We sell small-drone parts by catalogue to survey teams, film crews and college labs.
They keep asking for a folding six-rotor frame, sold bare, that travels in a car boot and opens in the field.

1. Volume is 3,000 frames a year. Aim for a works cost of 110 euros each, assembled.
2. Opposite motors stand 680 mm apart, all six evenly spaced. Propellers of 13 inches must clear each other.
3. Customers fit their own motors: up to 47 mm across, with M3 holes on crosses of 16 x 19, 19 x 25 or 25 x 25 mm. Each gives up to 15 N of thrust and 0.4 N m of torque.
4. Motor wires must reach the middle protected from the propellers.
5. The payload is 1.5 kg. Our customers' camera mounts hook onto two round rails, 10 mm in diameter and 60 mm between centres, and need 150 mm of height beneath them.
6. A battery of 8 N is strapped on top with 20 mm straps. Complete take-off mass is up to 3.5 kg.
7. The bare frame weighs no more than 600 g.
8. Spread, without propellers and battery, it stays within 850 x 750 x 300 mm. Folded, with motors on and propellers off, it goes into a case of 850 x 320 x 150 mm inside.
9. It folds and unfolds by hand, without tools or loose parts. Nothing may fold by itself in flight or in a 3 g landing.
10. At full thrust a motor rises no more than 2 mm against the middle of the frame.
11. It works outdoors from -10 to 40 °C, on wet grass.
12. The pilot must be able to tell front from back.
13. A broken arm or leg is replaced with hand tools.
14. We are a light machine shop. We can't lay up or cure composites, and one fitter builds each frame at a bench.

The designer's answer:

## What the loads come to

- **Flight.** 15 N acts 340 mm from the centre.
- **Landing.** 3.5 kg x 9.81 x 3 = 103 N, or 52 N on each of two legs.
- **Propellers.** In a regular hexagon neighbouring motors also stand 340 mm apart. A 13-inch propeller is 330 mm, which leaves 10 mm between tips.

## Six long arms, one flat case

| Layout | Result |
|---|---|
| All arms fold down | A tube reaches 326 mm past its pivot, in a case 150 mm high; laid on its side, the 196 mm wide hub is still too tall |
| All six fold sideways | Fits, but adds two pivots and four clips for no gain |
| Two fixed, four fold sideways | 738 mm over the fixed tubes, in an 850 mm case |

I take the third. The fixed arms lie along the case, and the others swing towards them on pivots 42.5 mm from the centre.

A full 60° fold would lay the arms parallel. The stowed motor's axis would then be 42.5 mm from the fixed one, and 47 mm motors would collide. At 57° the stowed motor lies at (318.3, 52.4) and the fixed one at (340, 0). That is 56.7 mm, so the motors keep 9.7 mm between them.

## Holding a folding arm without a loose pin

Two plates, 22 mm apart inside, carry each pivot and a clip 50.5 mm further out. Full thrust loads the clip with 15 x 297.5 / 50.5 = 88 N and the pivot with 73 N.

A locking screw would hold well, but it is one more thing to forget or lose. A plain snap clip would carry thrust on its spring. So the clip has two parts in one moulding:

- A rigid saddle, backed by both plates, takes thrust.
- A C-shaped spring beside it only pulls the tube home.

I estimate that pull at 1.0 N m in damp nylon and 0.6 N m when it is warm too, against 0.4 N m from the motor. A second clip of the same kind holds the arm stowed.

The tube's root sits in a moulded socket with a cross screw. Shoulder screws of 3.97 mm turn in 4 mm reamed plate holes. Disc springs press the plates onto the socket's bosses and take up end play.

## Fixed arms

Two split clamps, 42 and 94 mm from the centre, hold each tube. The outer one takes 15 x 298 / 52 = 86 N, the inner one 71 N. A 2 mm dowel in the inner clamp sets the arm's reach. Long screws pass through both plates and both halves into a tapped cross bar.

## Motors on round tubes

Each mount is two split clamps under a flat plate. The motor's hole crosses are turned 40° to the arm so that button heads miss the tube. Red clamps mark the two front arms; the rest are blue.

The clamps stand 50 mm apart. At 45 mm the mount's nuts would leave a 44.3 mm circle, too narrow for a 47 mm motor, and the screws' ends, 6.5 mm above the plate, would clear it by only 0.3 mm. At 50 mm the nuts leave 2 x (27.3 - 2.9) = 48.8 mm, at 5 mm more motor plate.

## Legs that fold past the arms

Rigid legs would leave the frame 264 mm high in a 150 mm case. Each leg therefore swings 80° outward and up, until its foot meets the fixed arm.

Splayed 15°, the skid stands 34 mm outboard of its hinge, so a landing tries to fold the leg with 52 N x 34 mm = 1.8 N m. Two O-rings in the hinge give about 0.3 N m by estimate. That holds a folded leg up (0.071 kg x 9.81 x 0.19 m = 0.13 N m at most) but can't resist a landing.

A sprung latch does that. Its two hooks pull on a bar under the lower plate, with a lever of 28.5 mm about the hinge: 1,770 / 28.5 = 62 N. The hook faces are undercut 6°, so the load draws them further on.

## Payload, battery and wires

The rails run in silicone grommets in four hangers, each carrying 15 / 4 = 3.8 N. The battery tray stands on 35 mm posts, which leaves room for a flight controller. Wires run inside the tubes and come out at the hub's central opening.

## Laminate: where the cost aim bites

Every laminate piece is a flat sheet or a straight tube, since the shop can't lay up composites. The tube is 16 mm outside and 14 mm inside, so I = 1,331 mm⁴. Its free length beyond the outer clamp is 243 mm.

| Material | Rise at the motor, 15 x 243³ / (3 E I) | Cost |
|---|---|---|
| Carbon-epoxy, about 70 GPa | 0.8 mm | high |
| Phenolic laminate, about 8 GPa | 6.7 mm | low |

Phenolic laminate would serve the cost aim, and it is strong enough (15 x 243 / 166 = 22 MPa, against about 100) but too soft. Cost is an aim but 2 mm a limit, so the laminate pieces are carbon-epoxy, bought as sheet and tube and cut under dust extraction.

Bare aluminium corrodes against wet carbon-epoxy, so every aluminium piece is anodised.

## Pieces and how they are made

| Pieces | Material | Process and what it asks |
|---|---|---|
| Centre plates, tray, motor plates, latch cheeks, skid braces | Carbon-epoxy laminate | Routed: flat, with rounded inside corners |
| Arms, struts, rails, skids | Carbon-epoxy laminate | Sawn, chamfered, drilled where pinned or screwed |
| Clamps, cross bars, hangers, latch bars, collars | Aluminium 6061-T6, anodised | Milled: most outlines cut from one side |
| Ferrules, latch spacers | Aluminium 6061-T6, anodised | Turned |
| Arm sockets, clips, leg heads | PA6-GF30 | Injection moulded: draft, slides; inserts in sockets and clips |
| Grommets, skid caps | Silicone, EPDM | Press-moulded |
| Latch springs | Stainless spring steel 301 | Wound |
| Posts, screws, nuts, pins, inserts, disc springs, O-rings | Aluminium, steel, brass, EPDM | Bought |

At 24,000 clips, 12,000 sockets and 6,000 leg heads a year, moulds are justified.

## One fitter, from the lower plate up

1. Latch bars, folding arms and clips go on the lower plate, then the hangers.
2. The root screws stand up through the plate and guide the clamps and the upper plate down, with the fixed tubes laid in between.
3. Cross bars, tray and rails follow.
4. Each leg is built aside and hung on one shoulder screw.
5. Each motor mount is built aside, slid on, levelled and tightened to 0.2 N m above its nuts' drag. More would bend the thin clamp rings into the tube.

To fit a motor, the mount is slackened and slid off whole. A folding arm comes out after its two pivot screws.

## Check against the brief

| Need | Verdict |
|---|---|
| 680 mm, 13-inch propellers | Met: 10 mm between tips |
| Motors up to 47 mm | Met: the nuts leave 48.8 mm, so a 47 mm motor clears them by 0.9 mm; slots and holes fit all three M3 crosses |
| Protected wires | Met from the tube's outer end to the hub; the short loop from the motor to that end is only tied to the motor plate, and stays open until its gap to the blades is worked out or a guard added |
| Rails, 150 mm beneath | Met: 10 mm rails at 60 mm centres; 184 mm under the rails, 178 mm under the hangers |
| 1.5 kg payload, 8 N battery | To be tested at 3 g: plates, tray and the grommets' grip on the rails; 32 mm slots take the 20 mm straps |
| 600 g | **Missed**: 359 + 4 x 52.5 + 2 x 62 + 2 x 9.3 = 712 g, estimated |
| Spread size | Met: 738 x 650 x 264 mm, within 850 x 750 x 300 |
| Folded size | Met: 738 x 284 x about 114 mm, within 850 x 320 x 150 |
| No tools or loose parts | Met as drawn: clips and latches open by hand, at about 8 and 6 N, and nothing comes off; the catches must do the same |
| No folding by itself | **Missed**: the flight clips have no second lock; clips warm, damp and after long loading, and latches at 3 g, are also to be tested |
| 2 mm rise | To be tested: the tube's free length gives 0.8 mm and its bending between the supports 0.2 mm, which leaves 2 - 1.0 = 1.0 mm for plates, clips and sockets |
| Outdoors, wet | Not shown: blackened and zinc-plated steel rusts against wet carbon-epoxy, so those parts must be stainless or sealed from it; clips also need a trial at -10 °C |
| Front visible | Met close by: red clamps; whether 28 mm of colour shows at flying distance must be tried |
| Repair by hand tools | Met, but a fixed arm needs the upper plate taken off |
| 110 euros | Not costed: materials, moulds and the fitter's time must be priced before release; served by one plate for top and bottom and one clip in eight places, but carbon-epoxy works against it |

**Weak spots**

- Carbon-epoxy keeps the tube's share of the rise to 1.0 mm, at a higher price and about 35 g more than phenolic; what plates, clips and sockets add must still be measured against the 2 mm.
- The frame weighs 712 g, before catches. I see no cheap cure: will the buyer accept 3,500 - 1,500 - 815 - 712 = 473 g at most for motors, propellers and electronics, 112 g less than the brief leaves?
- The clips have no second lock, and an arm folding in flight would drop the frame on people. Each flight clip needs a captive catch that springs shut behind the tube, at some extra weight. Its shape, its room between the plates and its release by hand have still to be worked out.
- A latched leg has 0.4 mm of play at the hook, which is 0.4 x 189 / 28.5 = 2.7 mm at the skid.
- Folded feet pass the stowed motor mounts by only about 1 mm, so that gap needs checking on the first frames.

The model that follows doesn't have the catches yet. They hold up its release, as do the open wire loop, the steel that rusts, the tests and pricing named above, and the buyer's answer on weight.

design.py (build123d, millimetres) builds the pieces and their assembly, and ends with product, the parts list, where each made piece names the folder of its shop programs. Its other words: bodies: what moves as one, the first standing still; joins: how the copies of a body hold; joints: a tree, each at 0 in the pose drawn; after: joints that move first; holds_by: the pair that keeps a setting, or hand, or load; lifted: off the floor for this move; flexible: thin and springy; stops: copies that meet at the end of a range; followers: pushed along until they touch; springs: their two ends; order: each copy with the way it comes from, and how far; show: about six seconds of the product at work; limbs: a latch, tab or flap that bends as part of its piece; carries: the load of its use; yearly: how many are made in a year; spec: the ratings, loads, sizes and flows of such a product; drives: what moves each axis; tools: tool points with their payload. Part 1 of 2:

FILE: design.py
"""Folding carbon hexacopter frame, mm: two fixed arms, four folding arms and two folding legs.

It is sold bare: motors, propellers, wiring, controllers and battery are the buyer's.
"""
import math

from build123d import *


# Fasteners: screws that have no lock nut or patch are set with threadlocker; M2.5 takes 0.4 N m, screws that squeeze nylon 0.15 N m,
# and those of the motor mounts 0.2 N m over the drag of their nuts: more bends the thin clamp halves into the tube's wall
M25, M3 = 2.5, 3
M25_CLOSE, M25_CLEAR, M3_CLEAR = 2.6, 2.7, 3.2
INSERT_D, INSERT_L = 3.5, 4  # knurled M2.5 insert; it stands on a pin in the mould, and the melt fills its knurl
INSERT_PIN_L = 5  # the pin leaves room for the screw's tip
CAP_HEADS = {M25: (4.5, 2.5, 2)}  # ISO 4762: diameter, height, key
BUTTON_HEADS = {M25: (4.7, 1.4, 1.5), M3: (5.7, 1.65, 2)}  # ISO 7380
LOCK_NUTS = {M25: (5, 2.3, 3.6), M3: (5.5, 2.4, 4)}  # nylon insert: flats, hexagon, height; two threads or more stand out of each
PIN_D, PIN_CLEAR = 2, 2.1  # dowels and spring pins
DOWEL_L, DOWEL_TIP, SPRING_PIN_WALL, SPRING_PIN_SLOT = 5, 0.8, 0.4, 0.24
LEAD_IN = 0.3
DRAFT = 0.6

# Arms
MOTOR_R = 340
ARM_D, ARM_BORE = 16, 14
ARM_SEAT = 16.05  # moulded seats for the 16 mm tube
FIXED_TUBE_L, FOLDING_TUBE_L = 333, 323
ARM_TIP = 369
ARM_STEP = 60
FIXED_ARMS = (0, 180)
FOLDING_ARMS = {"rear right": (60, -1), "rear left": (120, 1), "front left": (240, -1), "front right": (300, 1)}  # bearing, sense of folding
PIVOT_R = 42.5
FLIGHT_REACH, STOW_REACH = 50.5, 62  # from the pivot to each clip
ARM_FOLD = 57  # a stowed arm stops short of parallel with the fixed one, so that motors up to 47 mm across clear each other

# Centre plates; outlines are given by one quarter, windows by one half
PLATE_T, PLATE_GAP = 1.5, 22
PLATE_FACE = PLATE_GAP / 2 + PLATE_T
CORNER_R = 1.5
PLATE_X = 98
PLATE_RIM = [(PLATE_X, 27), (93, 32), (74, 65), (73.5, 71), (44.5, 88), (44.5, 105.5), (23, 105.5), (19, 99)]
EAR_R = 4
PLATE_OPENING = [(36, 11), (29, 20), (20, 29), (15, 35), (9, 35), (6, 33)]
WINDOW = [(49.5, 5), (51, 8), (51, 15), (71, 26), (81, 20), (81, 10), (79, 7)]
ARM_SLOTS = [(55.5, 17, 13), (79.5, 17, 10)]  # centre, length, width
SPARE_HOLES = [(20, 53.5), (15.5, 95), (51.5, 78), (59.5, 73.5), (67, 56.5), (70, 48), (73, 60), (80, 46.5), (87, 33.5), (92.5, 18.5), (92.5, 27)]
PIVOT_HOLE = 4  # reamed, for the 4 mm shoulder screws

# Tray
POST_L, POST_FLATS, POST_THREAD = 35, 5.5, 8
POST_X, POST_Y, BRIDGE_X = 39.5, 21, 67.5
TRAY_RIM = [(72, 8), (77, 14), (77, 27), (71, 32.5), (57, 32.5), (50, 28), (36, 28), (30, 32.5), (14, 32.5), (8, 28)]
TRAY_R = 4
STRAP_X, STRAP_L, STRAP_W, STRAP_WAIST = (24, 40.5, 57), 32, 10, 7
TIE_X, TIE_W = 7, 4
TRAY_HOLES = [(70, 26.5), (62, 27.5), (22, 27.5)]

# Clamps of the fixed arms
CLAMP_L, CLAMP_PITCH, CLAMP_GAP = 28, 22, 0.4
ROOT_X, ROOT_T = (42, 94), 5.5
DOWEL_SEAT = 1.98  # reamed under size: the press alone keeps the dowel in
SCALLOP_DEPTH, SCALLOP_R = 0.4, 16
BAR_H, BAR_END_D, BAR_WAIST, BAR_BLEND, BAR_EDGE_R = 5, 6.5, 5, 3, 1.5

# Motor mounts
MOUNT_PITCH = 50  # the nuts clear a 47 mm motor
MOUNT_T, MOUNT_H, MOUNT_RING_R, MOUNT_BLEND = 6, 8.5, 10, 3
MOTOR_PLATE_R, MOTOR_PLATE_W, MOTOR_EAR_R = 21, 39, 3.5
MOTOR_NOTCH = [(21.5, 6.5), (29.5, 8.5)]
MOTOR_BORE = 10
# M3 crosses of outrunner motors, 16 x 19, 19 x 25 and 25 x 25, turned so that button heads clear the tube
MOTOR_TURN, MOTOR_SLOT, MOTOR_HOLES = 40, (19, 25), (16, 25)
MOTOR_TIE_PITCH = 30

# Arm socket
SOCKET_L, SOCKET_W, SOCKET_H = 31, 24, 20.4
PIVOT_BOSS_D, PAD_PLAY = 7, 0.15  # the bosses fill the gap between the plates; the pads swing clear
SOCKET_SEAT = ARM_TIP - FOLDING_TUBE_L - PIVOT_R
SOCKET_NOSE = [(-4.5, 2), (1.5, 9), (6, SOCKET_W / 2)]
SOCKET_SHOULDER, SOCKET_SHOULDER_R = [(SOCKET_W / 2, 2), (5, SOCKET_H / 2)], 14
SOCKET_PAD = [(-3.8, 1.6), (0, 4.5), (18, 4.5), (22, 3)]
FLUTES, FLUTE_W, FLUTE_X, FLUTE_L = [(6.8, 7.4), (9.4, 5)], 1.4, 13, 14  # place across and floor of each
SLIT_W, SLIT_FROM = 1.6, 6.5
FORK_GAP, FORK_ROOT = 10, 1.5
SOCKET_SCREW_X = 24
NUT_SEAT, NUT_TRAP = 9.5, 5.2  # the cross screw's lock nut lies in a hexagonal pocket
SCREW_SEAT, SCREW_POCKET = 10.5, 5
SHOULDER_D, SHOULDER_L, SHOULDER_THREAD, SHOULDER_HEAD = 3.97, 1.9, 3.5, (7, 1.6, 2)
DISC_SPRING = (8, 4.2, 0.3, 0.55)  # DIN 2093 B, drawn free; in its 0.4 gap it presses the plate on the socket with 100 N, against 73 N from full thrust

# Arm clip: a rigid saddle that both plates back takes thrust and landings, and a C spring beside it holds the tube home
CLIP_T, CLIP_BACK, CLIP_CORNER_R = 7, 22, 1
CLIP_SCREWS = (9.5, 18.5)
JAW_FLAT, JAW_TIP, JAW_LEAD = 1.5, 4, 0.7
CLIP_NOTCH_X, CLIP_NOTCH_H, CLIP_NOTCH_R = 12, 13, 4
CLIP_SLIT, CLIP_LINK_H = 1.2, 6
C_WIDTH, C_INSIDE_R, C_OUTSIDE_R, C_OFFSET = 8, 8.1, 10.2, 2.1  # it thins from back to lips, so that it bends evenly
# The spring is drawn free. In damp nylon it pulls the arm home with 1 N m, friction apart, against 0.4 N m of a motor; 8 N at the motor unclips it
CLIP_THROAT, LIP_R, LIP_PRELOAD, LIP_BLEND = 14.6, 1.2, 0.3, 1
LIP_LIFT = 4  # degrees; the passing tube asks for 3.4

# Payload rails: 10 mm tubes at 60 mm, the standard of hook-on gimbals
RAIL_D, RAIL_BORE, RAIL_L, RAIL_PITCH = 10, 8, 280, 60
HANGER_Y, HANGER_DROP = 95, 11.5
HANGER_D, HANGER_BORE, HANGER_T, HANGER_PITCH, HANGER_THREAD = 21, 16, 5, 15, 5.2
GROMMET_D, GROMMET_FLANGE, GROMMET_EDGE_R = 20, 2, 0.8
GROMMET_BORE = 9.6

# Legs: u points outward across the strut, w up along it, from the crown of the head
SPLAY = 15
LEG_X, LEG_L = 87, 200
HINGE_X, HINGE_Z, EYE_R = 102.5, -20, 5.5
HINGE_HOLE, HINGE_THREAD, HINGE_HEAD = 4, 7, (7, 3, 2)  # reamed in line; eyes and lugs all ride on the screw's ground shoulder
LUG_IN, LUG_OUT, LUG_W, LUG_TOP, LUG_END, LUG_END_R = 9.8, 12.5, 8, -3, -25.5, 2
LUG_LEAD = (0.6, 1.5)  # a ramp that squeezes the friction ring as the leg goes in
RING_BORE, RING_CORD, RING_POCKET, RING_SQUEEZE = 5, 1.5, 7.9, 0.3  # an O-ring, drawn free; its pocket holds it captive
HEAD_D, HEAD_TOP, HEAD_BOTTOM, HEAD_CONE = 20.4, -7, -45, 1
STRUT_TOP, STRUT_L = -9, 160
RIB_IN, RIB_OUT, RIB_FOOT = 5.5, 9.7, (2, -33)
CROWN = [(4, -3.8), (3, 0)]  # along and under the plate: it steps down to clear the clamp's screws
PINCH_UW, PINCH_FACE, PINCH_EAR_R, HEAD_SLIT_TOP = (10.5, -40.5), 4.5, 3, -22  # a screw beside the strut draws the slit head shut on it
STRUT_PIN, HEAD_PIN_L = 8, 20  # from each end of the strut a flush spring pin sets the skid square to the hinge and takes its twist
PEG_D, PEG_W = 4, -26

# Leg latch
LATCH_U, LATCH_W, LATCH_BOSS_R, LATCH_SWING = -14.5, -19, 4.5, 16
CHEEK_T = 2
LATCH_HOLE, SPACER_D, SPACER_L, SPACER_THREAD = 5, 4.95, 21, 5.5
THUMB_DROP = 27.5
CHEEK = [(-4.5, 2), (-4.5, -3), (2, -13), (-5.5, -25), (-5.5, -30), (0, -33.5), (20, -26), (21.5, -3), (19, 3), (5, 7)]  # about its pivot
CHEEK_R = 3
HOOK = [(4.2, -2.5), (4.2, 3.3), (2, 7.2), (-2.5, 8), (-8, 3.5), (-8, -4)]  # about the catch pin: across and along the line from the pivot
HOOK_RAKE, HOOK_PLAY, HOOK_THROAT, HOOK_NOSE_R, PEG_PLAY = 6, 0.4, 5.9, 0.5, 0.4  # the face is undercut, runs 3.5 past the pin, and clears it all the way in
CATCH_DROP, CATCH_D, CATCH_L = 7.5, 5, 27
CATCH_BLOCK, CATCH_PITCH, CATCH_THREAD = (6, 10.5, 19.5), 10, 5.5
SPRING_WIRE, SPRING_R, SPRING_PITCH, SPRING_TURNS = 1.2, 3.3, 1.4, 5
SPRING_LEGS, SPRING_PRELOAD = (16, 30), 45  # the thumb bar moves at 4 N and is right in at 6 N

# Feet: heights from the skid's axis
FERRULE_D, FERRULE_TIP_D, FERRULE_TIP, FERRULE_WAIST = 18, 10, 7, 16
FERRULE_TOP = LEG_L + STRUT_TOP - STRUT_L
SPIGOT_D, SPIGOT_L, SPIGOT_BORE, SPIGOT_DEPTH = 13.8, 16, 12, 19.5  # bonded with epoxy
FERRULE_SCREWS, FERRULE_SLOT, FERRULE_COUNTERBORE = (13, 21), 2.7, 5  # the heads bear on the brace itself
BRACE_T, BRACE_TOP, BRACE_END_R = 2.5, 26, 3.5
COLLAR_Y, COLLAR_SCREW = 45, 11.5
SKID_INSET = 2  # inward of the strut's axis
BRACE = [(10, 7.5), (23, 13.5), (COLLAR_Y - 1.5, COLLAR_SCREW - 3), (COLLAR_Y + 1.5, COLLAR_SCREW + 3), (19, BRACE_TOP)]
# The brace lies outside a collar's ears, so the one screw clamps both brace and skid. Once the ring grips, the ears' tips meet and keep it from yielding
COLLAR_D, COLLAR_BORE, COLLAR_W, COLLAR_EAR, COLLAR_SLIT, COLLAR_TOP = 13, 10.05, 7, 2.9, 0.6, 14.5
COLLAR_EAR_R, COLLAR_BLEND = 0.8, 1.6
CAP_D, CAP_L, CAP_END, CAP_TAPER, CAP_EDGE_R, CAP_BORE = 13.5, 7, 2, 0.6, 1, 9.4


def turned(point, angle):
    c, s = math.cos(math.radians(angle)), math.sin(math.radians(angle))
    return (point[0] * c - point[1] * s, point[0] * s + point[1] * c)


def both_sides(half):
    """An outline that is symmetric about the first axis."""
    return [*half, *((x, -y) for x, y in reversed(half))]


def four_ways(quarter):
    """An outline that is symmetric about both axes."""
    return both_sides([*quarter, *((-x, y) for x, y in reversed(quarter))])


def four_places(points):
    return sorted({(sx * x + 0, sy * y + 0) for x, y in points for sx in (1, -1) for sy in (1, -1)})


def tangent_point(start, centre, radius, side):
    """Where a line from start touches a circle, on its left (1) or right (-1)."""
    dx, dy = start[0] - centre[0], start[1] - centre[1]
    far = math.hypot(dx, dy)
    x, y = turned((dx * radius / far, dy * radius / far), -side * math.degrees(math.acos(radius / far)))
    return (centre[0] + x, centre[1] + y)


def sharp_corners(sketch):
    """The vertices of a sketch at which two edges meet at an angle."""
    ends = [(e @ t, e % t) for e in sketch.edges() for t in (0, 1)]
    ways = lambda v: [way for at, way in ends if (at - Vector(v)).length < 1e-4]
    return [v for v in sketch.vertices() if len(ways(v)) == 2 and ways(v)[0].cross(ways(v)[1]).length > 0.01]


# Sizes that follow from the others
ARM_Z = CAP_D / 2 - turned((-SKID_INSET, -LEG_L), SPLAY)[1] + PLATE_FACE
RAIL_Z = -PLATE_FACE - HANGER_DROP
TRAY_Z = PLATE_FACE + POST_L
FIXED_TUBE_X = ARM_TIP - FIXED_TUBE_L
LIP_Z = CLIP_THROAT / 2 + LIP_R
LIP_X = math.sqrt((ARM_D / 2 + LIP_R) ** 2 - (LIP_Z + LIP_PRELOAD) ** 2)
C_Y = CLIP_T / 2 + CLIP_SLIT
RING_FLOOR = LUG_IN - RING_CORD + RING_SQUEEZE
COLLAR_FACE = SKID_INSET - BRACE_T / 2
POSTS = four_places([(POST_X, POST_Y), (BRIDGE_X, 0)])
HINGE_UW = turned((HINGE_X - LEG_X, HINGE_Z + PLATE_FACE), -SPLAY)
HEAD_HOLES = [(HINGE_UW, HINGE_HOLE), ((LATCH_U, LATCH_W), LATCH_HOLE), (PINCH_UW, M25_CLEAR)]
LATCH_X, LATCH_Z = (a + b for a, b in zip((LEG_X, -PLATE_FACE), turned((LATCH_U, LATCH_W), SPLAY)))
CATCH = (BRIDGE_X - LATCH_X, -PLATE_FACE - CATCH_DROP - LATCH_Z)  # from the latch's pivot
CATCH_LEAN = math.degrees(math.atan2(-CATCH[0], CATCH[1]))
PEG = turned((-LATCH_U, PEG_W - LATCH_W), SPLAY)
LEG_FOLD = 90 - SPLAY + math.degrees(math.asin((HINGE_UW[0] - HINGE_Z - (ARM_D + FERRULE_D) / 2) / (LEG_L + HINGE_UW[1] - FERRULE_WAIST)))
SPRING_TIP_Y = SPRING_PITCH * (SPRING_TURNS + 0.5) / 2
SPRING_LEAN = SPLAY + math.degrees(math.asin((-LATCH_U - SPRING_R - math.sqrt(((HEAD_D + SPRING_WIRE) / 2) ** 2 - SPRING_TIP_Y**2)) / SPRING_LEGS[0]))
SPRING_WRAP = 360 * SPRING_TURNS + 180 + math.degrees(math.asin((SPRING_R + (SPACER_D + SPRING_WIRE) / 2) / THUMB_DROP)) - SPRING_LEAN

# Places, about the middle of the hub
PIVOTS = [Rot(0, 0, bearing) * Pos(PIVOT_R, 0, 0) for bearing, _ in FOLDING_ARMS.values()]
SENSES = [sense for _, sense in FOLDING_ARMS.values()]
CLIPS = [p * Pos(FLIGHT_REACH, 0, 0) * Rot(0, 0, 90 * s) for p, s in zip(PIVOTS, SENSES)]
CLIPS += [p * Rot(0, 0, ARM_FOLD * s) * Pos(STOW_REACH, 0, 0) * Rot(0, 0, -90 * s) for p, s in zip(PIVOTS, SENSES)]
CLIP_BODIES = [c * Rot(0 if s > 0 else 180, 0, 0) for c, s in zip(CLIPS, [*SENSES, *(-s for s in SENSES)])]  # each with its spring toward the pivot
CLIP_SEATS = [c * Pos(-x, 0, 0) for c in CLIPS for x in CLIP_SCREWS]
SIDES = [Rot(0, 0, bearing) for bearing in FIXED_ARMS]
ROOTS = [side * Pos(x, 0, 0) for side in SIDES for x in ROOT_X]
CLAMP_FACES = [Plane.XY.offset(-CLAMP_GAP / 2), Plane.XY.rotated((180, 0, 0)).offset(PLATE_GAP / 2)]
ROOT_SEATS = [r * Pos(0, s * CLAMP_PITCH / 2, 0) for r in ROOTS for s in (1, -1)]
HANGERS = [Pos(x, y, 0) for x, y in four_places([(RAIL_PITCH / 2, HANGER_Y)])]
HANGER_SEATS = [h * Pos(s * HANGER_PITCH / 2, 0, 0) for h in HANGERS for s in (1, -1)]
CATCH_SEATS = [side * Pos(BRIDGE_X, s * CATCH_PITCH / 2, 0) for side in SIDES for s in (1, -1)]


def make_centre_plate():
    with BuildPart() as plate:
        with BuildSketch() as outline:
            Polygon(*four_ways(PLATE_RIM), align=None)
            fillet([v for v in outline.vertices().group_by(lambda v: round(abs(v.Y), 3))[-1] if abs(v.X) > RAIL_PITCH / 2], EAR_R)
            Polygon(*four_ways(PLATE_OPENING), align=None, mode=Mode.SUBTRACT)
            with PolarLocations(0, 6, ARM_STEP / 2):
                Polygon(*both_sides(WINDOW), align=None, mode=Mode.SUBTRACT)
            for x, length, width in ARM_SLOTS:
                with Locations((x, 0), (-x, 0)):
                    Rectangle(length, width, mode=Mode.SUBTRACT)
            fillet(sharp_corners(outline), CORNER_R)
        extrude(amount=PLATE_T)
        with Locations(*PIVOTS):
            Hole(PIVOT_HOLE / 2)
        with Locations(*ROOTS[::2]):
            Hole(PIN_CLEAR / 2)
        with Locations(*POSTS):
            Hole(M3_CLEAR / 2)
        with Locations(*CLIP_SEATS, *ROOT_SEATS, *HANGER_SEATS, *CATCH_SEATS, *(Pos(x, y) for x, y in four_places(SPARE_HOLES))):
            Hole(M25_CLEAR / 2)
    return plate.part


def make_tray():
    with BuildPart() as tray:
        with BuildSketch() as outline:
            Polygon(*four_ways(TRAY_RIM), align=None)
            fillet(outline.vertices(), TRAY_R)
            with Locations(*four_places((x, 0) for x in STRAP_X)):
                Rectangle(STRAP_WAIST, STRAP_L - STRAP_W, mode=Mode.SUBTRACT)
            with Locations(*four_places((x, (STRAP_L - STRAP_W) / 2) for x in STRAP_X)):
                Circle(STRAP_W / 2, mode=Mode.SUBTRACT)
            fillet(sharp_corners(outline), TRAY_R)
            with Locations((TIE_X, 0), (-TIE_X, 0)):
                SlotOverall(STRAP_L, TIE_W, rotation=90, mode=Mode.SUBTRACT)
        extrude(amount=PLATE_T)
        with Locations(*POSTS, *four_places(TRAY_HOLES)):
            Hole(M3_CLEAR / 2)
    return tray.part


def make_motor_plate():
    with BuildPart() as plate:
        with BuildSketch() as outline:
            Circle(MOTOR_PLATE_R)
            Rectangle(2 * MOUNT_PITCH, MOTOR_PLATE_W, mode=Mode.INTERSECT)
            RectangleRounded(MOUNT_PITCH + 2 * MOTOR_EAR_R, CLAMP_PITCH + 2 * MOTOR_EAR_R, MOTOR_EAR_R)
            with PolarLocations(0, 2):
                Polygon(*both_sides(MOTOR_NOTCH), align=None, mode=Mode.SUBTRACT)
            fillet(sharp_corners(outline), CORNER_R)
            with PolarLocations(sum(MOTOR_SLOT) / 4, 2, MOTOR_TURN):
                SlotCenterToCenter((MOTOR_SLOT[1] - MOTOR_SLOT[0]) / 2, M3_CLEAR, mode=Mode.SUBTRACT)
        extrude(amount=PLATE_T)
        Hole(MOTOR_BORE / 2)
        for spacing in MOTOR_HOLES:
            with PolarLocations(spacing / 2, 2, MOTOR_TURN + 90):
                Hole(M3_CLEAR / 2)
        with GridLocations(0, MOTOR_TIE_PITCH, 1, 2):
            Hole(M3_CLEAR / 2)
        with GridLocations(MOUNT_PITCH, CLAMP_PITCH, 2, 2):
            Hole(M25_CLEAR / 2)
    return plate.part


def tube(diameter, bore, length):
    with BuildPart() as piece:
        with BuildSketch():
            Circle(diameter / 2)
            Circle(bore / 2, mode=Mode.SUBTRACT)
        extrude(amount=length)
        chamfer(piece.edges().filter_by(GeomType.CIRCLE).group_by(SortBy.RADIUS)[-1], LEAD_IN)
    return piece.part


def make_fixed_tube():
    """The inner clamp's dowel stands in its wall, and sets the arm's reach."""
    with BuildPart() as piece:
        add(tube(ARM_D, ARM_BORE, FIXED_TUBE_L))
        with Locations(Plane.YZ.offset(ARM_D / 2) * Pos(0, ROOT_X[0] - FIXED_TUBE_X)):
            Hole(PIN_CLEAR / 2, ARM_D / 2)
    return piece.part


def make_folding_tube():
    with BuildPart() as piece:
        add(tube(ARM_D, ARM_BORE, FOLDING_TUBE_L))
        with Locations(Plane.XZ * Pos(0, SOCKET_SCREW_X - SOCKET_SEAT)):
            Hole(M25_CLEAR / 2)
    return piece.part


def make_leg_strut():
    with BuildPart() as piece:
        add(tube(ARM_D, ARM_BORE, STRUT_L))
        with Locations(Plane.YZ * Pos(0, STRUT_PIN), Plane.YZ * Pos(0, STRUT_L - STRUT_PIN)):
            Hole(PIN_D / 2)
    return piece.part


def make_rail():
    """The skids are the same tube."""
    return tube(RAIL_D, RAIL_BORE, RAIL_L)


def make_tray_post():
    with BuildPart() as post:
        with BuildSketch():
            RegularPolygon(POST_FLATS / 2, 6, major_radius=False)
        extrude(amount=POST_L)
        with Locations(Plane.XY.offset(POST_L), Plane.YX):
            Hole(M3 / 2, POST_THREAD)
    return post.part


def mount_profile():
    """An upper motor clamp, seen along its tube: a half ring between two screw posts."""
    with BuildSketch(Plane.YZ) as profile:
        Rectangle(CLAMP_L, 2 * MOUNT_H)
        Circle(MOUNT_RING_R)
        fillet([v for v in sharp_corners(profile) if abs(v.X) < MOUNT_RING_R], MOUNT_BLEND)
        split(bisect_by=Plane.ZX.offset(CLAMP_GAP / 2))
        Circle(ARM_D / 2, mode=Mode.SUBTRACT)
    return profile.sketch


def make_motor_clamp():
    with BuildPart() as clamp:
        extrude(mount_profile(), amount=MOUNT_T / 2, both=True)
        with BuildSketch():
            SlotOverall(CLAMP_L, MOUNT_T, rotation=90)
        extrude(amount=MOUNT_RING_R, mode=Mode.INTERSECT)
        with GridLocations(0, CLAMP_PITCH, 1, 2):
            Hole(M25_CLEAR / 2)
    return clamp.part


def root_profile(scalloped=True):
    """A lower clamp half, seen along its tube."""
    with BuildSketch(Plane.YZ) as profile:
        with Locations((0, -CLAMP_GAP / 2)):
            Rectangle(CLAMP_L, (PLATE_GAP - CLAMP_GAP) / 2, align=(Align.CENTER, Align.MAX))
        Circle(ARM_D / 2, mode=Mode.SUBTRACT)
        if scalloped:
            with Locations(*((side * (CLAMP_L / 2 - SCALLOP_DEPTH + SCALLOP_R), -(PLATE_GAP + CLAMP_GAP) / 4) for side in (1, -1))):
                Circle(SCALLOP_R, mode=Mode.SUBTRACT)
    return profile.sketch


def make_root_clamp():
    with BuildPart() as clamp:
        extrude(root_profile(), amount=ROOT_T / 2, both=True)
        with Locations(*CLAMP_FACES):
            with GridLocations(0, CLAMP_PITCH, 1, 2):
                CounterSinkHole(M25_CLEAR / 2, M25_CLEAR / 2 + LEAD_IN, counter_sink_angle=90)
        Hole(DOWEL_SEAT / 2)
    return clamp.part


def lug_profile():
    """A hinge lug, seen along the hinge; it hangs down past the rim of the lower plate."""
    back, front = (HINGE_X - ROOT_X[1] + side * LUG_W / 2 for side in (-1, 1))
    with BuildSketch(Plane.XZ) as profile:
        Polygon((back, LUG_END), (front, LUG_END), (front, LUG_TOP - LUG_W / 2), (front - LUG_W / 2, LUG_TOP), (ROOT_T / 2, LUG_TOP),
                (ROOT_T / 2, -PLATE_GAP / 2), (back, -PLATE_GAP / 2), align=None)
        fillet(profile.vertices().group_by(Axis.Y)[0], LUG_END_R)
    return profile.sketch


def lug_section(side):
    """The same lug, seen along the arm."""
    corners = [(LUG_IN + LUG_LEAD[0], LUG_END), (LUG_OUT, LUG_END), (LUG_OUT, LUG_TOP), (LUG_IN, LUG_TOP), (LUG_IN, LUG_END + LUG_LEAD[1])]
    with BuildSketch(Plane.YZ) as section:
        Polygon(*[(side * y, z) for y, z in corners][::side], align=None)
    return section.sketch


def make_hinge_clamp():
    """It lies flat on the plate, and backs it where the leg's crown strikes."""
    with BuildPart() as clamp:
        extrude(lug_profile(), amount=LUG_OUT, both=True)
        extrude([lug_section(side).face() for side in (1, -1)], amount=CLAMP_L, both=True, mode=Mode.INTERSECT)
        extrude(root_profile(scalloped=False), amount=ROOT_T / 2, both=True)
        with Locations(*CLAMP_FACES):
            with GridLocations(0, CLAMP_PITCH, 1, 2):
                CounterSinkHole(M25_CLEAR / 2, M25_CLEAR / 2 + LEAD_IN, counter_sink_angle=90)
        with Locations(Plane.XZ.offset(LUG_OUT) * Pos(HINGE_X - ROOT_X[1], HINGE_Z)):
            CounterSinkHole(HINGE_HOLE / 2, HINGE_HOLE / 2 + LEAD_IN, counter_sink_angle=90)
    return clamp.part


def make_cross_bar():
    with BuildPart() as bar:
        with BuildSketch() as outline:
            Rectangle(BAR_WAIST, CLAMP_PITCH)
            with GridLocations(0, CLAMP_PITCH, 1, 2):
                Circle(BAR_END_D / 2)
            fillet(sharp_corners(outline), BAR_BLEND)
        extrude(amount=BAR_H)
        fillet(bar.edges().group_by(Axis.Z)[-1], BAR_EDGE_R)
        with GridLocations(0, CLAMP_PITCH, 1, 2):
            Hole(M25 / 2)
    return bar.part


def socket_fork():
    """The gap between the prongs, through which the motor wires leave the tube."""
    flare = SOCKET_L * math.tan(math.radians(DRAFT))
    with BuildPart() as gap:
        with BuildSketch(Plane.XZ):
            Polygon(*both_sides([(FORK_ROOT, FORK_GAP / 2), (FORK_ROOT - SOCKET_L, FORK_GAP / 2 + flare)]), align=None)
        extrude(amount=SOCKET_W, both=True)
    return gap.part


def socket_bore():
    with BuildPart() as bore:
        with BuildSketch():
            Polygon((FORK_ROOT, 0), (SOCKET_L, 0), (SOCKET_L, ARM_SEAT / 2 + LEAD_IN), (SOCKET_L - 3 * LEAD_IN, ARM_SEAT / 2), (SOCKET_SEAT, ARM_SEAT / 2),
                    (SOCKET_SEAT, FORK_GAP / 2 - LEAD_IN), (FORK_ROOT, FORK_GAP / 2 - LEAD_IN), align=None)
        revolve(axis=Axis.X)
    return bore.part


def socket_nut_trap():
    with BuildPart() as trap:
        with BuildSketch(Plane.XZ.offset(NUT_SEAT)):
            with Locations((SOCKET_SCREW_X, 0)):
                RegularPolygon(NUT_TRAP / 2, 6, major_radius=False)
        extrude(amount=SOCKET_W)
    return trap.part


def make_arm_socket():
    top = PLATE_GAP / 2
    with BuildPart() as socket:
        with BuildSketch() as plan:
            Polygon(*reversed(both_sides([*SOCKET_NOSE, (SOCKET_L, SOCKET_W / 2)])), align=None)
            fillet(plan.vertices().group_by(Axis.X)[0], CORNER_R * 2)
        extrude(amount=SOCKET_H / 2, taper=DRAFT)
        with BuildSketch(Plane.YZ):
            with BuildLine():
                RadiusArc(*SOCKET_SHOULDER, -SOCKET_SHOULDER_R)
                Polyline(SOCKET_SHOULDER[0], (SOCKET_W / 2, SOCKET_H / 2), SOCKET_SHOULDER[1])
            make_face()
            mirror(about=Plane.YZ)
        extrude(amount=SOCKET_L, both=True, mode=Mode.SUBTRACT)
        with BuildSketch():
            Polygon(*both_sides(SOCKET_PAD), align=None)
        extrude(amount=top - PAD_PLAY)
        Cylinder(PIVOT_BOSS_D / 2, top, align=(Align.CENTER, Align.CENTER, Align.MIN))
        for across, floor in FLUTES:
            with BuildSketch(Plane.XY.offset(floor)):
                with Locations((FLUTE_X, across), (FLUTE_X, -across)):
                    SlotOverall(FLUTE_L, FLUTE_W)
            extrude(amount=top, taper=-DRAFT, mode=Mode.SUBTRACT)
        with BuildSketch():
            with Locations((SLIT_FROM + SOCKET_L / 2, 0)):
                SlotOverall(SOCKET_L, SLIT_W)
        extrude(amount=top, mode=Mode.SUBTRACT)
        mirror(about=Plane.XY)
        add([socket_bore(), socket_fork(), socket_nut_trap()], mode=Mode.SUBTRACT)
        with Locations(Plane.XY.offset(top), Plane.YX.offset(top)):
            CounterBoreHole(M25 / 2, INSERT_D / 2, INSERT_L, INSERT_PIN_L)
        with Locations(Plane.ZX.offset(SOCKET_W / 2) * Pos(0, SOCKET_SCREW_X)):
            CounterBoreHole(M25_CLEAR / 2, SCREW_POCKET / 2, SOCKET_W / 2 - SCREW_SEAT)
    return socket.part


def saddle_room():
    """The tube's seat with its lead-in, and the notch in the clip's back."""
    with BuildSketch(Plane.XZ) as room:
        Polygon(*reversed(both_sides([(0, ARM_SEAT / 2), (JAW_FLAT, ARM_SEAT / 2), (JAW_TIP, ARM_SEAT / 2 + JAW_LEAD)])), align=None)
        Circle(ARM_SEAT / 2)
        with Locations((-CLIP_NOTCH_X, 0)):
            RectangleRounded(CLIP_BACK, CLIP_NOTCH_H, CLIP_NOTCH_R, align=(Align.MAX, Align.CENTER))
    return room.sketch


def c_spring_profile():
    with BuildSketch(Plane.XZ) as profile:
        with Locations((-C_OFFSET, 0)):
            Circle(C_OUTSIDE_R)
        Circle(C_INSIDE_R, mode=Mode.SUBTRACT)
        split(bisect_by=Plane.YZ.offset(LIP_X), keep=Keep.BOTTOM)
        with Locations((LIP_X, LIP_Z), (LIP_X, -LIP_Z)):
            Circle(LIP_R)
        fillet(sharp_corners(profile), LIP_BLEND)
    return profile.sketch


def make_arm_clip():
    with BuildPart() as clip:
        extrude(Pos(0, C_Y + C_WIDTH, 0) * c_spring_profile(), amount=C_WIDTH)
        with BuildSketch():
            with Locations((0, C_Y + C_WIDTH / 2)):
                Rectangle(2 * CLIP_BACK, C_WIDTH)
        extrude(amount=PLATE_GAP / 2, both=True, taper=DRAFT, mode=Mode.INTERSECT)
        with BuildSketch():
            with Locations((JAW_TIP, 0)):
                RectangleRounded(CLIP_BACK + JAW_TIP, CLIP_T, CLIP_CORNER_R, align=(Align.MAX, Align.CENTER))
        extrude(amount=PLATE_GAP / 2, both=True, taper=DRAFT)
        extrude(saddle_room(), amount=(CLIP_T + CLIP_SLIT) / 2, both=True, mode=Mode.SUBTRACT)
        with Locations((-C_INSIDE_R, C_Y - CLIP_SLIT / 2, 0)):
            Box(CLIP_NOTCH_X - C_INSIDE_R - LEAD_IN, 2 * CLIP_SLIT, CLIP_LINK_H, align=(Align.MAX, Align.CENTER, Align.CENTER))
        with Locations(Plane.XY.offset(PLATE_GAP / 2), Plane.XY.rotated((180, 0, 0)).offset(PLATE_GAP / 2)):
            with Locations(*((-x, 0) for x in CLIP_SCREWS)):
                CounterBoreHole(M25 / 2, INSERT_D / 2, INSERT_L, INSERT_PIN_L)
    return clip.part


def hanger_profile():
    foot = (HANGER_PITCH + HANGER_T) / 2
    with BuildSketch() as profile:
        Circle(HANGER_D / 2)
        Polygon((HANGER_D / 2, 0), (foot, HANGER_DROP), (-foot, HANGER_DROP), (-HANGER_D / 2, 0), align=None)
        Circle(HANGER_BORE / 2, mode=Mode.SUBTRACT)
    return profile.sketch


def make_rail_hanger():
    with BuildPart() as hanger:
        extrude(hanger_profile(), amount=HANGER_T / 2, both=True)
        with Locations(Plane.XZ.offset(-HANGER_DROP)):
            with GridLocations(HANGER_PITCH, 0, 2, 1):
                Hole(M25 / 2, HANGER_THREAD)
    return hanger.part


def make_grommet():
    bore, waist, half = GROMMET_BORE / 2, HANGER_BORE / 2, HANGER_T / 2
    with BuildPart() as grommet:
        with BuildSketch(Plane.XZ) as section:
            Polygon(*both_sides([(waist, half), (GROMMET_D / 2, half), (GROMMET_D / 2, half + GROMMET_FLANGE), (bore, half + GROMMET_FLANGE)]), align=None)
            fillet([v for v in section.vertices() if abs(v.Y) > half + LEAD_IN], GROMMET_EDGE_R)
        revolve(axis=Axis.Z)
    return grommet.part


def head_ribs():
    """Two ribs carry the hinge eye outside, the latch eye inside and the crown that stops on the plate."""
    crown, latch = [turned(corner, -SPLAY) for corner in CROWN], (LATCH_U, LATCH_W)
    feet = [(s * RIB_FOOT[0], RIB_FOOT[1]) for s in (1, -1)]
    lean = 2 * HEAD_D * math.tan(math.radians(DRAFT))
    with BuildPart() as ribs:
        with BuildSketch(Plane.XZ):
            Polygon((0, 0), tangent_point((0, 0), latch, LATCH_BOSS_R, -1), tangent_point(feet[1], latch, LATCH_BOSS_R, 1), feet[1], feet[0],
                    tangent_point(feet[0], HINGE_UW, EYE_R, -1), tangent_point(crown[0], HINGE_UW, EYE_R, 1), *crown, align=None)
            with Locations(latch):
                Circle(LATCH_BOSS_R)
            with Locations(HINGE_UW):
                Circle(EYE_R)
        extrude(amount=RIB_OUT, both=True)
        with BuildSketch():
            with PolarLocations(0, 2):
                Polygon((0, RIB_IN), (2 * HEAD_D, RIB_IN + lean), (2 * HEAD_D, RIB_OUT - lean), (0, RIB_OUT), (-2 * HEAD_D, RIB_OUT - lean), (-2 * HEAD_D, RIB_IN + lean), align=None)
        extrude(amount=-HEAD_BOTTOM, both=True, mode=Mode.INTERSECT)
    return ribs.part


def head_bore():
    with BuildPart() as bore:
        with BuildSketch(Plane.XZ):
            Polygon((0, HEAD_BOTTOM), (ARM_SEAT / 2 + LEAD_IN, HEAD_BOTTOM), (ARM_SEAT / 2, HEAD_BOTTOM + 3 * LEAD_IN), (ARM_SEAT / 2, STRUT_TOP), (0, STRUT_TOP), align=None)
        revolve(axis=Axis.Z)
    return bore.part


def head_pockets(side):
    """On one side: the friction ring's pocket, and the notch for the pinch screw's head, or the one that keeps its nut from turning."""
    with BuildPart() as pockets:
        with BuildSketch(Plane.XZ.offset(-side * RING_FLOOR)):
            with Locations(HINGE_UW):
                Circle(RING_POCKET / 2)
        extrude(amount=-side * HEAD_D)
        with BuildSketch(Plane.XZ.offset(-side * PINCH_FACE)):
            with Locations(PINCH_UW):
                Circle(SCREW_POCKET / 2) if side > 0 else RegularPolygon(NUT_TRAP / 2, 6, major_radius=False, rotation=30)
        extrude(amount=-side * HEAD_D)
    return pockets.solids()


def head_moulding():
    with BuildPart() as head:
        with BuildSketch(Plane.XZ):
            Polygon((0, HEAD_BOTTOM), (HEAD_D / 2, HEAD_BOTTOM), (HEAD_D / 2, HEAD_TOP - HEAD_CONE / 2), (0, HEAD_TOP + HEAD_CONE / 2), align=None)
        revolve(axis=Axis.Z)
        add(head_ribs())
        with BuildSketch(Plane.XZ):
            SlotCenterPoint((PINCH_UW[0] / 2, PINCH_UW[1]), PINCH_UW, 2 * PINCH_EAR_R)
        extrude(amount=PINCH_FACE, both=True)
        with Locations(Plane.XZ * Pos(0, PEG_W)):
            Cylinder(PEG_D / 2, SPACER_L + 2 * CHEEK_T)
        add(head_bore(), mode=Mode.SUBTRACT)
        with BuildSketch(Plane.YZ):
            with Locations((0, HEAD_BOTTOM)):
                SlotOverall(2 * (HEAD_SLIT_TOP - HEAD_BOTTOM), SLIT_W, rotation=90)
        extrude(amount=HEAD_D, taper=-DRAFT, mode=Mode.SUBTRACT)
        with Locations(Plane.YZ * Pos(0, STRUT_TOP - STRUT_PIN)):
            Hole(PIN_D / 2)
        add([*head_pockets(1), *head_pockets(-1)], mode=Mode.SUBTRACT)
    return head.part


def make_leg_head():
    with BuildPart() as head:
        add(head_moulding())
        for place, diameter in HEAD_HOLES:
            with Locations(Plane.XZ * Pos(*place)):
                Hole(diameter / 2)
    return head.part


def make_latch_cheek():
    """The hook's face is raked, so that the landing load draws it further on; the slope on its back lets it catch by itself."""
    ends = [Vector(turned(PEG, -angle)) for angle in (0, LATCH_SWING)]
    catch = Pos(*CATCH) * Rot(0, 0, CATCH_LEAN)
    with BuildPart() as cheek:
        with BuildSketch() as outline:
            Polygon(*CHEEK, *((catch * Pos(x, y)).position for x, y in HOOK), align=None)
            fillet([v for v in outline.vertices() if v.Y < CATCH[1] - CATCH_D or v.X < CATCH[0] - CATCH_D / 2], CHEEK_R)
            with Locations(catch * Rot(0, 0, -HOOK_RAKE) * Pos(-HOOK_THROAT / 2, (CATCH_D - HOOK_THROAT) / 2 + HOOK_PLAY)):
                SlotOverall(2 * HOOK_THROAT, HOOK_THROAT, align=(Align.MIN, Align.CENTER), mode=Mode.SUBTRACT)
            fillet([v for v in sharp_corners(outline) if v.Y > CATCH[1] + CATCH_D / 2], HOOK_NOSE_R)
            fillet(sharp_corners(outline), CHEEK_R / 2)
            with Locations((ends[0] + ends[1]) / 2):
                SlotOverall((ends[1] - ends[0]).length + PEG_D, PEG_D + PEG_PLAY, rotation=math.degrees(math.atan2(*reversed(tuple(ends[1] - ends[0])[:2]))), mode=Mode.SUBTRACT)
        extrude(amount=CHEEK_T)
        with Locations((0, 0), (0, -THUMB_DROP)):
            Hole(M25_CLOSE / 2)
    return cheek.part


def make_latch_spacer():
    with BuildPart() as spacer:
        Cylinder(SPACER_D / 2, SPACER_L)
        chamfer(spacer.edges().filter_by(GeomType.CIRCLE), LEAD_IN)
        with Locations(Plane.XY.offset(SPACER_L / 2), Plane.YX.offset(SPACER_L / 2)):
            Hole(M25 / 2, SPACER_THREAD)
    return spacer.part


def spring_path():
    height = SPRING_PITCH * SPRING_WRAP / 360
    with BuildLine() as path:
        coil = Helix(SPRING_PITCH, height, SPRING_R, center=(0, 0, -height / 2))
        for end, sense, length in zip((0, 1), (-1, 1), SPRING_LEGS):
            outward = Vector(turned((0, sense), end * SPRING_WRAP))
            blend = Spline(coil @ end, coil @ end + outward * SPRING_WIRE, tangents=((coil % end) * sense, outward))
            Line(blend @ 1, coil @ end + outward * length)
    return Wire(path.edges())


def make_latch_spring():
    path = spring_path()
    with BuildPart() as spring:
        with BuildSketch(Plane(path @ 0, z_dir=path % 0)):
            Circle(SPRING_WIRE / 2)
        sweep(path=path)
    return spring.part


def make_latch_bar():
    with BuildPart() as bar:
        Cylinder(CATCH_D / 2, CATCH_L)
        chamfer(bar.edges().filter_by(GeomType.CIRCLE), LEAD_IN)
        with Locations((0, CATCH_DROP, 0)):
            Box(*CATCH_BLOCK, align=(Align.CENTER, Align.MAX, Align.CENTER))
        with Locations(Plane.ZX.offset(CATCH_DROP)):
            with GridLocations(CATCH_PITCH, 0, 2, 1):
                Hole(M25 / 2, CATCH_THREAD)
    return bar.part


def make_ferrule():
    end = FERRULE_TOP + SPIGOT_L
    with BuildPart() as ferrule:
        with BuildSketch(Plane.XZ):
            Polygon((0, FERRULE_TIP), (FERRULE_TIP_D / 2, FERRULE_TIP), (FERRULE_D / 2, FERRULE_WAIST), (FERRULE_D / 2, FERRULE_TOP), (SPIGOT_D / 2, FERRULE_TOP),
                    (SPIGOT_D / 2, end - 2 * LEAD_IN), (SPIGOT_D / 2 - 2 * LEAD_IN, end), (0, end), align=None)
        revolve(axis=Axis.Z)
        with Locations((0, 0, end)):
            Hole(SPIGOT_BORE / 2, SPIGOT_DEPTH)
        with Locations((-BRACE_T / 2, 0, 0)):
            Box(FERRULE_SLOT, 2 * FERRULE_D, 2 * BRACE_TOP, align=(Align.MIN, Align.CENTER, Align.CENTER), mode=Mode.SUBTRACT)
        with Locations(*(Plane.YZ.offset(FERRULE_D / 2) * Pos(0, z) for z in FERRULE_SCREWS)):
            CounterBoreHole(M25 / 2, FERRULE_COUNTERBORE / 2, FERRULE_D / 2)
        with Locations(Plane.YZ * Pos(0, FERRULE_TOP + STRUT_PIN)):
            Hole(PIN_D / 2)
    return ferrule.part


def make_skid_brace():
    with BuildPart() as brace:
        with BuildSketch() as outline:
            Polygon(*BRACE, *((-x, y) for x, y in reversed(BRACE)), align=None)
            fillet([v for v in outline.vertices() if abs(v.X) < COLLAR_Y - BRACE_END_R], BRACE_END_R)
            with Locations((COLLAR_Y, COLLAR_SCREW), (-COLLAR_Y, COLLAR_SCREW)):
                Circle(BRACE_END_R)
        extrude(amount=BRACE_T)
        with Locations(*((0, y) for y in FERRULE_SCREWS), (COLLAR_Y, COLLAR_SCREW), (-COLLAR_Y, COLLAR_SCREW)):
            Hole(M25_CLEAR / 2)
    return brace.part


def collar_outline():
    with BuildSketch() as outline:
        Circle(COLLAR_D / 2)
        with Locations((COLLAR_FACE, 0)):
            Rectangle(COLLAR_D / 2 + COLLAR_FACE, COLLAR_TOP, align=(Align.MAX, Align.MIN))
        fillet(outline.vertices().group_by(Axis.Y)[-1], COLLAR_EAR_R)
        fillet(sharp_corners(outline), COLLAR_BLEND)
    return outline.sketch


def make_skid_collar():
    with BuildPart() as collar:
        extrude(collar_outline(), amount=COLLAR_W / 2, both=True)
        with Locations(Plane.XY.offset(COLLAR_W / 2), Plane.YX.offset(COLLAR_W / 2)):
            CounterSinkHole(COLLAR_BORE / 2, COLLAR_BORE / 2 + LEAD_IN, counter_sink_angle=90)
        with Locations((COLLAR_FACE - COLLAR_EAR, 0, 0)):
            Box(COLLAR_SLIT, 2 * COLLAR_TOP, COLLAR_W, align=(Align.MAX, Align.MIN, Align.CENTER), mode=Mode.SUBTRACT)
        with Locations(Plane.YZ.offset(COLLAR_FACE) * Pos(COLLAR_SCREW, 0)):
            CounterBoreHole(M25 / 2, M25_CLEAR / 2, COLLAR_EAR + COLLAR_SLIT / 2)
    return collar.part


def make_skid_cap():
    with BuildPart() as cap:
        with BuildSketch(Plane.XZ) as section:
            Polygon((0, CAP_END), (CAP_D / 2, CAP_END), (CAP_D / 2, -CAP_END / 2), (CAP_D / 2 - CAP_TAPER, CAP_END - CAP_L),
                    (CAP_BORE / 2, CAP_END - CAP_L), (CAP_BORE / 2, 0), (0, 0), align=None)
            fillet(section.vertices().group_by(Axis.X)[-1].sort_by(Axis.Y)[-1], CAP_EDGE_R)
        revolve(axis=Axis.Z)
    return cap.part

def socket_screw(d, length, head, dome=False, shoulder=None):
    """A bought screw: the head bears on z = 0, the shank points down."""
    head_d, head_h, key = head
    with BuildPart() as screw:
        with BuildSketch(Plane.XZ):
            with BuildLine():
                rim, crown = ((head_d / 2, head_h / 6), (0.65 * key, head_h)) if dome else ((head_d / 2, 0.9 * head_h), (head_d / 2 - head_h / 10, head_h))
                Polyline(crown, (0, head_h), (0, -length), (d / 2 - LEAD_IN, -length), (d / 2, LEAD_IN - length), (d / 2, 0), (head_d / 2, 0), rim)
                RadiusArc(rim, crown, -head_d / 2) if dome else Line(rim, crown)
            make_face()
        revolve(axis=Axis.Z)
        if shoulder:
            Cylinder(shoulder[0] / 2, shoulder[1], align=(Align.CENTER, Align.CENTER, Align.MAX))
        with BuildSketch(Plane.XY.offset(head_h)):
            RegularPolygon(key / 2, 6, major_radius=False)
        extrude(amount=-0.55 * head_h, mode=Mode.SUBTRACT)
    return screw.part


def make_cap_screw(d, length):
    return socket_screw(d, length, CAP_HEADS[d])


def make_button_screw(d, length):
    return socket_screw(d, length, BUTTON_HEADS[d], dome=True)


def make_pivot_screw():
    return socket_screw(M25, SHOULDER_L + SHOULDER_THREAD, SHOULDER_HEAD, shoulder=(SHOULDER_D, SHOULDER_L))


def make_hinge_screw():
    return socket_screw(M3, 2 * LUG_OUT + HINGE_THREAD, HINGE_HEAD, shoulder=(SHOULDER_D, 2 * LUG_OUT))


def make_insert():
    with BuildPart() as insert:
        Cylinder(INSERT_D / 2, INSERT_L, align=(Align.CENTER, Align.CENTER, Align.MAX))
        Hole(M25 / 2)
    return insert.part


def make_lock_nut(d):
    flats, hexagon, height = LOCK_NUTS[d]
    with BuildPart() as nut:
        with BuildSketch():
            RegularPolygon(flats / 2, 6, major_radius=False)
        extrude(amount=hexagon)
        Cylinder((flats - LEAD_IN) / 2, height, align=(Align.CENTER, Align.CENTER, Align.MIN))
        fillet(nut.edges().sort_by(Axis.Z)[-1], LEAD_IN)
        Hole(d / 2)
    return nut.part


def make_disc_spring():
    outside, bore, thickness, height = DISC_SPRING
    with BuildPart() as disc:
        with BuildSketch(Plane.XZ):
            Polygon((outside / 2, 0), (outside / 2, thickness), (bore / 2, height), (bore / 2, height - thickness), align=None)
        revolve(axis=Axis.Z)
    return disc.part


def make_friction_ring():
    with BuildPart() as ring:
        Torus((RING_BORE + RING_CORD) / 2, RING_CORD / 2)
    return ring.part


def make_dowel():
    with BuildPart() as dowel:
        Cylinder(PIN_D / 2, DOWEL_L, align=(Align.CENTER, Align.CENTER, Align.MIN))
        chamfer(dowel.edges().filter_by(GeomType.CIRCLE), PIN_D / 10)
    return dowel.part


def make_spring_pin(length):
    with BuildPart() as pin:
        Cylinder(PIN_D / 2, length)
        chamfer(pin.edges().filter_by(GeomType.CIRCLE), SPRING_PIN_WALL / 2)
        Hole(PIN_D / 2 - SPRING_PIN_WALL)
        Box(PIN_D, SPRING_PIN_SLOT, length, align=(Align.MIN, Align.CENTER, Align.CENTER), mode=Mode.SUBTRACT)
    return pin.part


# Places in the product
HUB = Pos(0, 0, ARM_Z)
FLIP, ALONG_X, ALONG_Y = Rot(180, 0, 0), Rot(0, 90, 0), Rot(-90, 0, 0)
UPRIGHT = Rot(90, 0, 0)  # a flat piece stood in the xz plane
FACES = (Rot(0, 0, 0), FLIP)
ARMS = [HUB * Rot(0, 0, k * ARM_STEP) for k in range(6)]  # the last two are the red ones
MOUNTS = [arm * Pos(MOTOR_R + s * MOUNT_PITCH / 2, 0, 0) for arm in ARMS for s in (-1, 1)]
MOUNT_SEATS = [m * Pos(0, s * CLAMP_PITCH / 2, 0) for m in MOUNTS for s in (1, -1)]
BLUE = 8
LEGS = [HUB * side * Pos(LEG_X, 0, -PLATE_FACE) * Rot(0, -SPLAY, 0) for side in SIDES]
FEET = [leg * Pos(0, 0, -LEG_L) for leg in LEGS]
HINGES = [HUB * side * Pos(HINGE_X, 0, HINGE_Z) * UPRIGHT for side in SIDES]
LATCHES = [HUB * side * Pos(LATCH_X, 0, LATCH_Z) * UPRIGHT for side in SIDES]
SPACERS = [latch * Pos(0, -drop, 0) for latch in LATCHES for drop in (0, THUMB_DROP)]
SPRINGS = [latch * Rot(0, 0, SPRING_LEAN) for latch in LATCHES]
SKIDS = [foot * Pos(-SKID_INSET, 0, 0) for foot in FEET]
COLLARS = [skid * Pos(0, s * COLLAR_Y, 0) * UPRIGHT for skid in SKIDS for s in (1, -1)]

if __name__ == "__main__":
    plate, motor_plate, post = make_centre_plate(), make_motor_plate(), make_tray_post()
    fixed_tube, folding_tube, strut, rail = make_fixed_tube(), make_folding_tube(), make_leg_strut(), make_rail()
    motor_clamp, small_nut = make_motor_clamp(), make_lock_nut(M25)
    root_clamp, hinge_clamp, cross_bar = make_root_clamp(), make_hinge_clamp(), make_cross_bar()
    socket, clip, hanger, grommet = make_arm_socket(), make_arm_clip(), make_rail_hanger(), make_grommet()
    head, cheek, spacer, spring, latch_bar = make_leg_head(), make_latch_cheek(), make_latch_spacer(), make_latch_spring(), make_latch_bar()
    ferrule, brace, collar, cap = make_ferrule(), make_skid_brace(), make_skid_collar(), make_skid_cap()
    insert, pivot_screw, hinge_screw, lock_nut = make_insert(), make_pivot_screw(), make_hinge_screw(), make_lock_nut(M3)
    disc_spring, friction_ring, dowel = make_disc_spring(), make_friction_ring(), make_dowel()
    head_pin, ferrule_pin = make_spring_pin(HEAD_PIN_L), make_spring_pin(ARM_D)
    clip_screw, short_screw, long_screw = make_button_screw(M25, 5), make_button_screw(M25, 6), make_button_screw(M25, 25)
    post_screw, strut_screw = make_button_screw(M3, 6), make_button_screw(M25, 14)
    root_screw, ferrule_screw, collar_screw = make_cap_screw(M25, 30), make_cap_screw(M25, 6), make_cap_screw(M25, 10)
    assembly = Compound(children=[
        HUB * Pos(0, 0, -PLATE_FACE) * plate,  # Centre plate-1
        HUB * Pos(0, 0, PLATE_GAP / 2) * plate,  # Centre plate-2
        HUB * Pos(0, 0, TRAY_Z) * make_tray(),  # Tray-1
        *[HUB * Pos(x, y, PLATE_FACE) * post for x, y in POSTS],  # Tray post
        *[HUB * Pos(x, y, PLATE_GAP / 2) * FLIP * post_screw for x, y in POSTS],  # Post screw
        *[HUB * Pos(x, y, TRAY_Z + PLATE_T) * post_screw for x, y in POSTS],  # Post screw
        *[HUB * side * Pos(FIXED_TUBE_X, 0, 0) * ALONG_X * fixed_tube for side in SIDES],  # Fixed arm tube
        *[HUB * root * FLIP * root_clamp for root in ROOTS],  # Root clamp
        *[HUB * root * root_clamp for root in ROOTS[::2]],  # Root clamp
        *[HUB * root * Pos(0, 0, DOWEL_TIP - ARM_D / 2 - DOWEL_L) * dowel for root in ROOTS[::2]],  # Root dowel
        *[HUB * root * hinge_clamp for root in ROOTS[1::2]],  # Hinge clamp
        *[HUB * root * Pos(0, 0, PLATE_FACE) * cross_bar for root in ROOTS],  # Cross bar
        *[HUB * seat * FLIP * Pos(0, 0, PLATE_FACE) * root_screw for seat in ROOT_SEATS],  # Root screw
        *[HUB * p * socket for p in PIVOTS],  # Arm socket
        *[HUB * p * Pos(SOCKET_SEAT, 0, 0) * ALONG_X * folding_tube for p in PIVOTS],  # Folding arm tube
        *[HUB * p * face * Pos(0, 0, PLATE_GAP / 2) * insert for p in PIVOTS for face in FACES],  # Pivot insert
        *[HUB * p * face * Pos(0, 0, PLATE_FACE) * disc_spring for p in PIVOTS for face in FACES],  # Disc spring
        *[HUB * p * face * Pos(0, 0, PLATE_GAP / 2 + SHOULDER_L) * pivot_screw for p in PIVOTS for face in FACES],  # Pivot screw
        *[HUB * p * Pos(SOCKET_SCREW_X, -NUT_SEAT, 0) * UPRIGHT * small_nut for p in PIVOTS],  # Cross nut
        *[HUB * p * Pos(SOCKET_SCREW_X, SCREW_SEAT, 0) * ALONG_Y * long_screw for p in PIVOTS],  # Cross screw
        *[HUB * c * clip for c in CLIP_BODIES],  # Arm clip
        *[HUB * seat * face * Pos(0, 0, PLATE_GAP / 2) * insert for seat in CLIP_SEATS for face in FACES],  # Clip insert
        *[HUB * seat * face * Pos(0, 0, PLATE_FACE) * clip_screw for seat in CLIP_SEATS for face in FACES],  # Clip screw
        *[arm * Pos(MOTOR_R, 0, MOUNT_H) * motor_plate for arm in ARMS],  # Motor plate
        *[m * face * motor_clamp for m in MOUNTS[:BLUE] for face in FACES],  # Blue motor clamp
        *[m * face * motor_clamp for m in MOUNTS[BLUE:] for face in FACES],  # Red motor clamp
        *[seat * FLIP * Pos(0, 0, MOUNT_H) * long_screw for seat in MOUNT_SEATS],  # Mount screw
        *[seat * Pos(0, 0, MOUNT_H + PLATE_T) * small_nut for seat in MOUNT_SEATS],  # Mount nut
        *[HUB * h * Pos(0, 0, RAIL_Z) * UPRIGHT * hanger for h in HANGERS],  # Rail hanger
        *[HUB * h * Pos(0, 0, RAIL_Z) * UPRIGHT * grommet for h in HANGERS],  # Grommet
        *[HUB * seat * Pos(0, 0, -PLATE_GAP / 2) * short_screw for seat in HANGER_SEATS],  # Hanger screw
        *[HUB * Pos(s * RAIL_PITCH / 2, -RAIL_L / 2, RAIL_Z) * ALONG_Y * rail for s in (-1, 1)],  # Rail
        *[HUB * side * Pos(BRIDGE_X, 0, -PLATE_FACE - CATCH_DROP) * UPRIGHT * latch_bar for side in SIDES],  # Latch bar
        *[HUB * seat * Pos(0, 0, -PLATE_GAP / 2) * short_screw for seat in CATCH_SEATS],  # Latch bar screw
        *[leg * head for leg in LEGS],  # Leg head
        *[h * Pos(0, 0, LUG_OUT) * hinge_screw for h in HINGES],  # Hinge screw
        *[h * FLIP * Pos(0, 0, LUG_OUT) * lock_nut for h in HINGES],  # Hinge nut
        *[h * face * Pos(0, 0, (RING_FLOOR + LUG_IN) / 2) * friction_ring for h in HINGES for face in FACES],  # Friction ring
        *[leg * Pos(PINCH_UW[0], PINCH_FACE, PINCH_UW[1]) * ALONG_Y * strut_screw for leg in LEGS],  # Strut screw
        *[leg * Pos(PINCH_UW[0], -PINCH_FACE, PINCH_UW[1]) * UPRIGHT * Rot(0, 0, 30) * small_nut for leg in LEGS],  # Strut nut
        *[leg * Pos(0, 0, STRUT_TOP - STRUT_PIN) * ALONG_X * head_pin for leg in LEGS],  # Head pin
        *[latch * Pos(0, 0, z) * cheek for latch in LATCHES for z in (SPACER_L / 2, -SPACER_L / 2 - CHEEK_T)],  # Latch cheek
        *[place * spacer for place in SPACERS],  # Latch spacer
        *[place * face * Pos(0, 0, SPACER_L / 2 + CHEEK_T) * short_screw for place in SPACERS for face in FACES],  # Cheek screw
        *[place * spring for place in SPRINGS],  # Latch spring
        *[leg * Pos(0, 0, STRUT_TOP) * FLIP * strut for leg in LEGS],  # Leg strut
        *[foot * ferrule for foot in FEET],  # Ferrule
        *[foot * Pos(0, 0, FERRULE_TOP + STRUT_PIN) * ALONG_X * ferrule_pin for foot in FEET],  # Ferrule pin
        *[foot * Pos(BRACE_T / 2, 0, z) * ALONG_X * ferrule_screw for foot in FEET for z in FERRULE_SCREWS],  # Ferrule screw
        *[foot * Rot(0, 0, 90) * UPRIGHT * Pos(0, 0, -BRACE_T / 2) * brace for foot in FEET],  # Skid brace
        *[place * collar for place in COLLARS],  # Skid collar
        *[place * Pos(COLLAR_FACE + BRACE_T, COLLAR_SCREW, 0) * ALONG_X * collar_screw for place in COLLARS],  # Collar screw
        *[skid * Pos(0, -RAIL_L / 2, 0) * ALONG_Y * rail for skid in SKIDS],  # Skid
        *[skid * ALONG_Y * face * Pos(0, 0, RAIL_L / 2) * cap for skid in SKIDS for face in FACES],  # Skid cap
    ])


def copies(piece, *numbers):
    return [f"{piece}-{n}" for n in numbers]


def run(piece, k, each, step=1, first=0):
    """The copies that belong to the k-th of several like groups."""
    return copies(piece, *range(k * each + 1 + first, (k + 1) * each + 1, step))


def point(place, x=0, y=0, z=0):
    return [round(v, 3) for v in (place * Pos(x, y, z)).position]


def way(place, x, y, z):
    return [round(v, 4) for v in (place * Pos(x, y, z)).position - place.position]


def put(names, direction=None, travel=30):
    return {"put": names, "from": direction, "travel": travel} if direction else {"put": names}


def group(name, *steps):
    return {"group": name, "steps": list(steps)}


def thread(d, pitch, start, end, male=False):
    return {"male": male, "d": d, "pitch": pitch, "from": list(start), "to": list(end)}


def made(folder, material, finish):
    return {"folder": folder, "material": material, "finish": finish}


def black(standard):
    return {"bought": standard, "finish": "blackened steel"}


def spring_pin(length, grams):
    return {**black(f"slotted spring pin ISO 8752 {PIN_D} x {length}, heavy duty, 2.82 kN"), "material": "spring steel", "grams": grams, "flexible": True}


def mount_clamps(k, half):
    colour, k = ("Blue", k) if 2 * k < BLUE else ("Red", k - BLUE // 2)
    return run(f"{colour} motor clamp", k, 4, 2, ("upper", "lower").index(half))


def mount(k):
    return [f"Motor plate-{k + 1}", *mount_clamps(k, "upper"), *mount_clamps(k, "lower"), *run("Mount screw", k, 4), *run("Mount nut", k, 4)]


def clip_steps(c):
    return [put(run("Clip insert", c, 4, 2), UP, 8), put(run("Clip insert", c, 4, 2, 1), DOWN, 8)]


def pivot_steps(k, direction):
    """A pivot screw goes in with its disc spring on it."""
    n = 2 * k + (1 if direction == UP else 2)
    return [group(f"pivot {n}", put([f"Pivot screw-{n}"]), put([f"Disc spring-{n}"], [-v for v in direction], 8)), put([f"@pivot {n}"], direction, 10)]
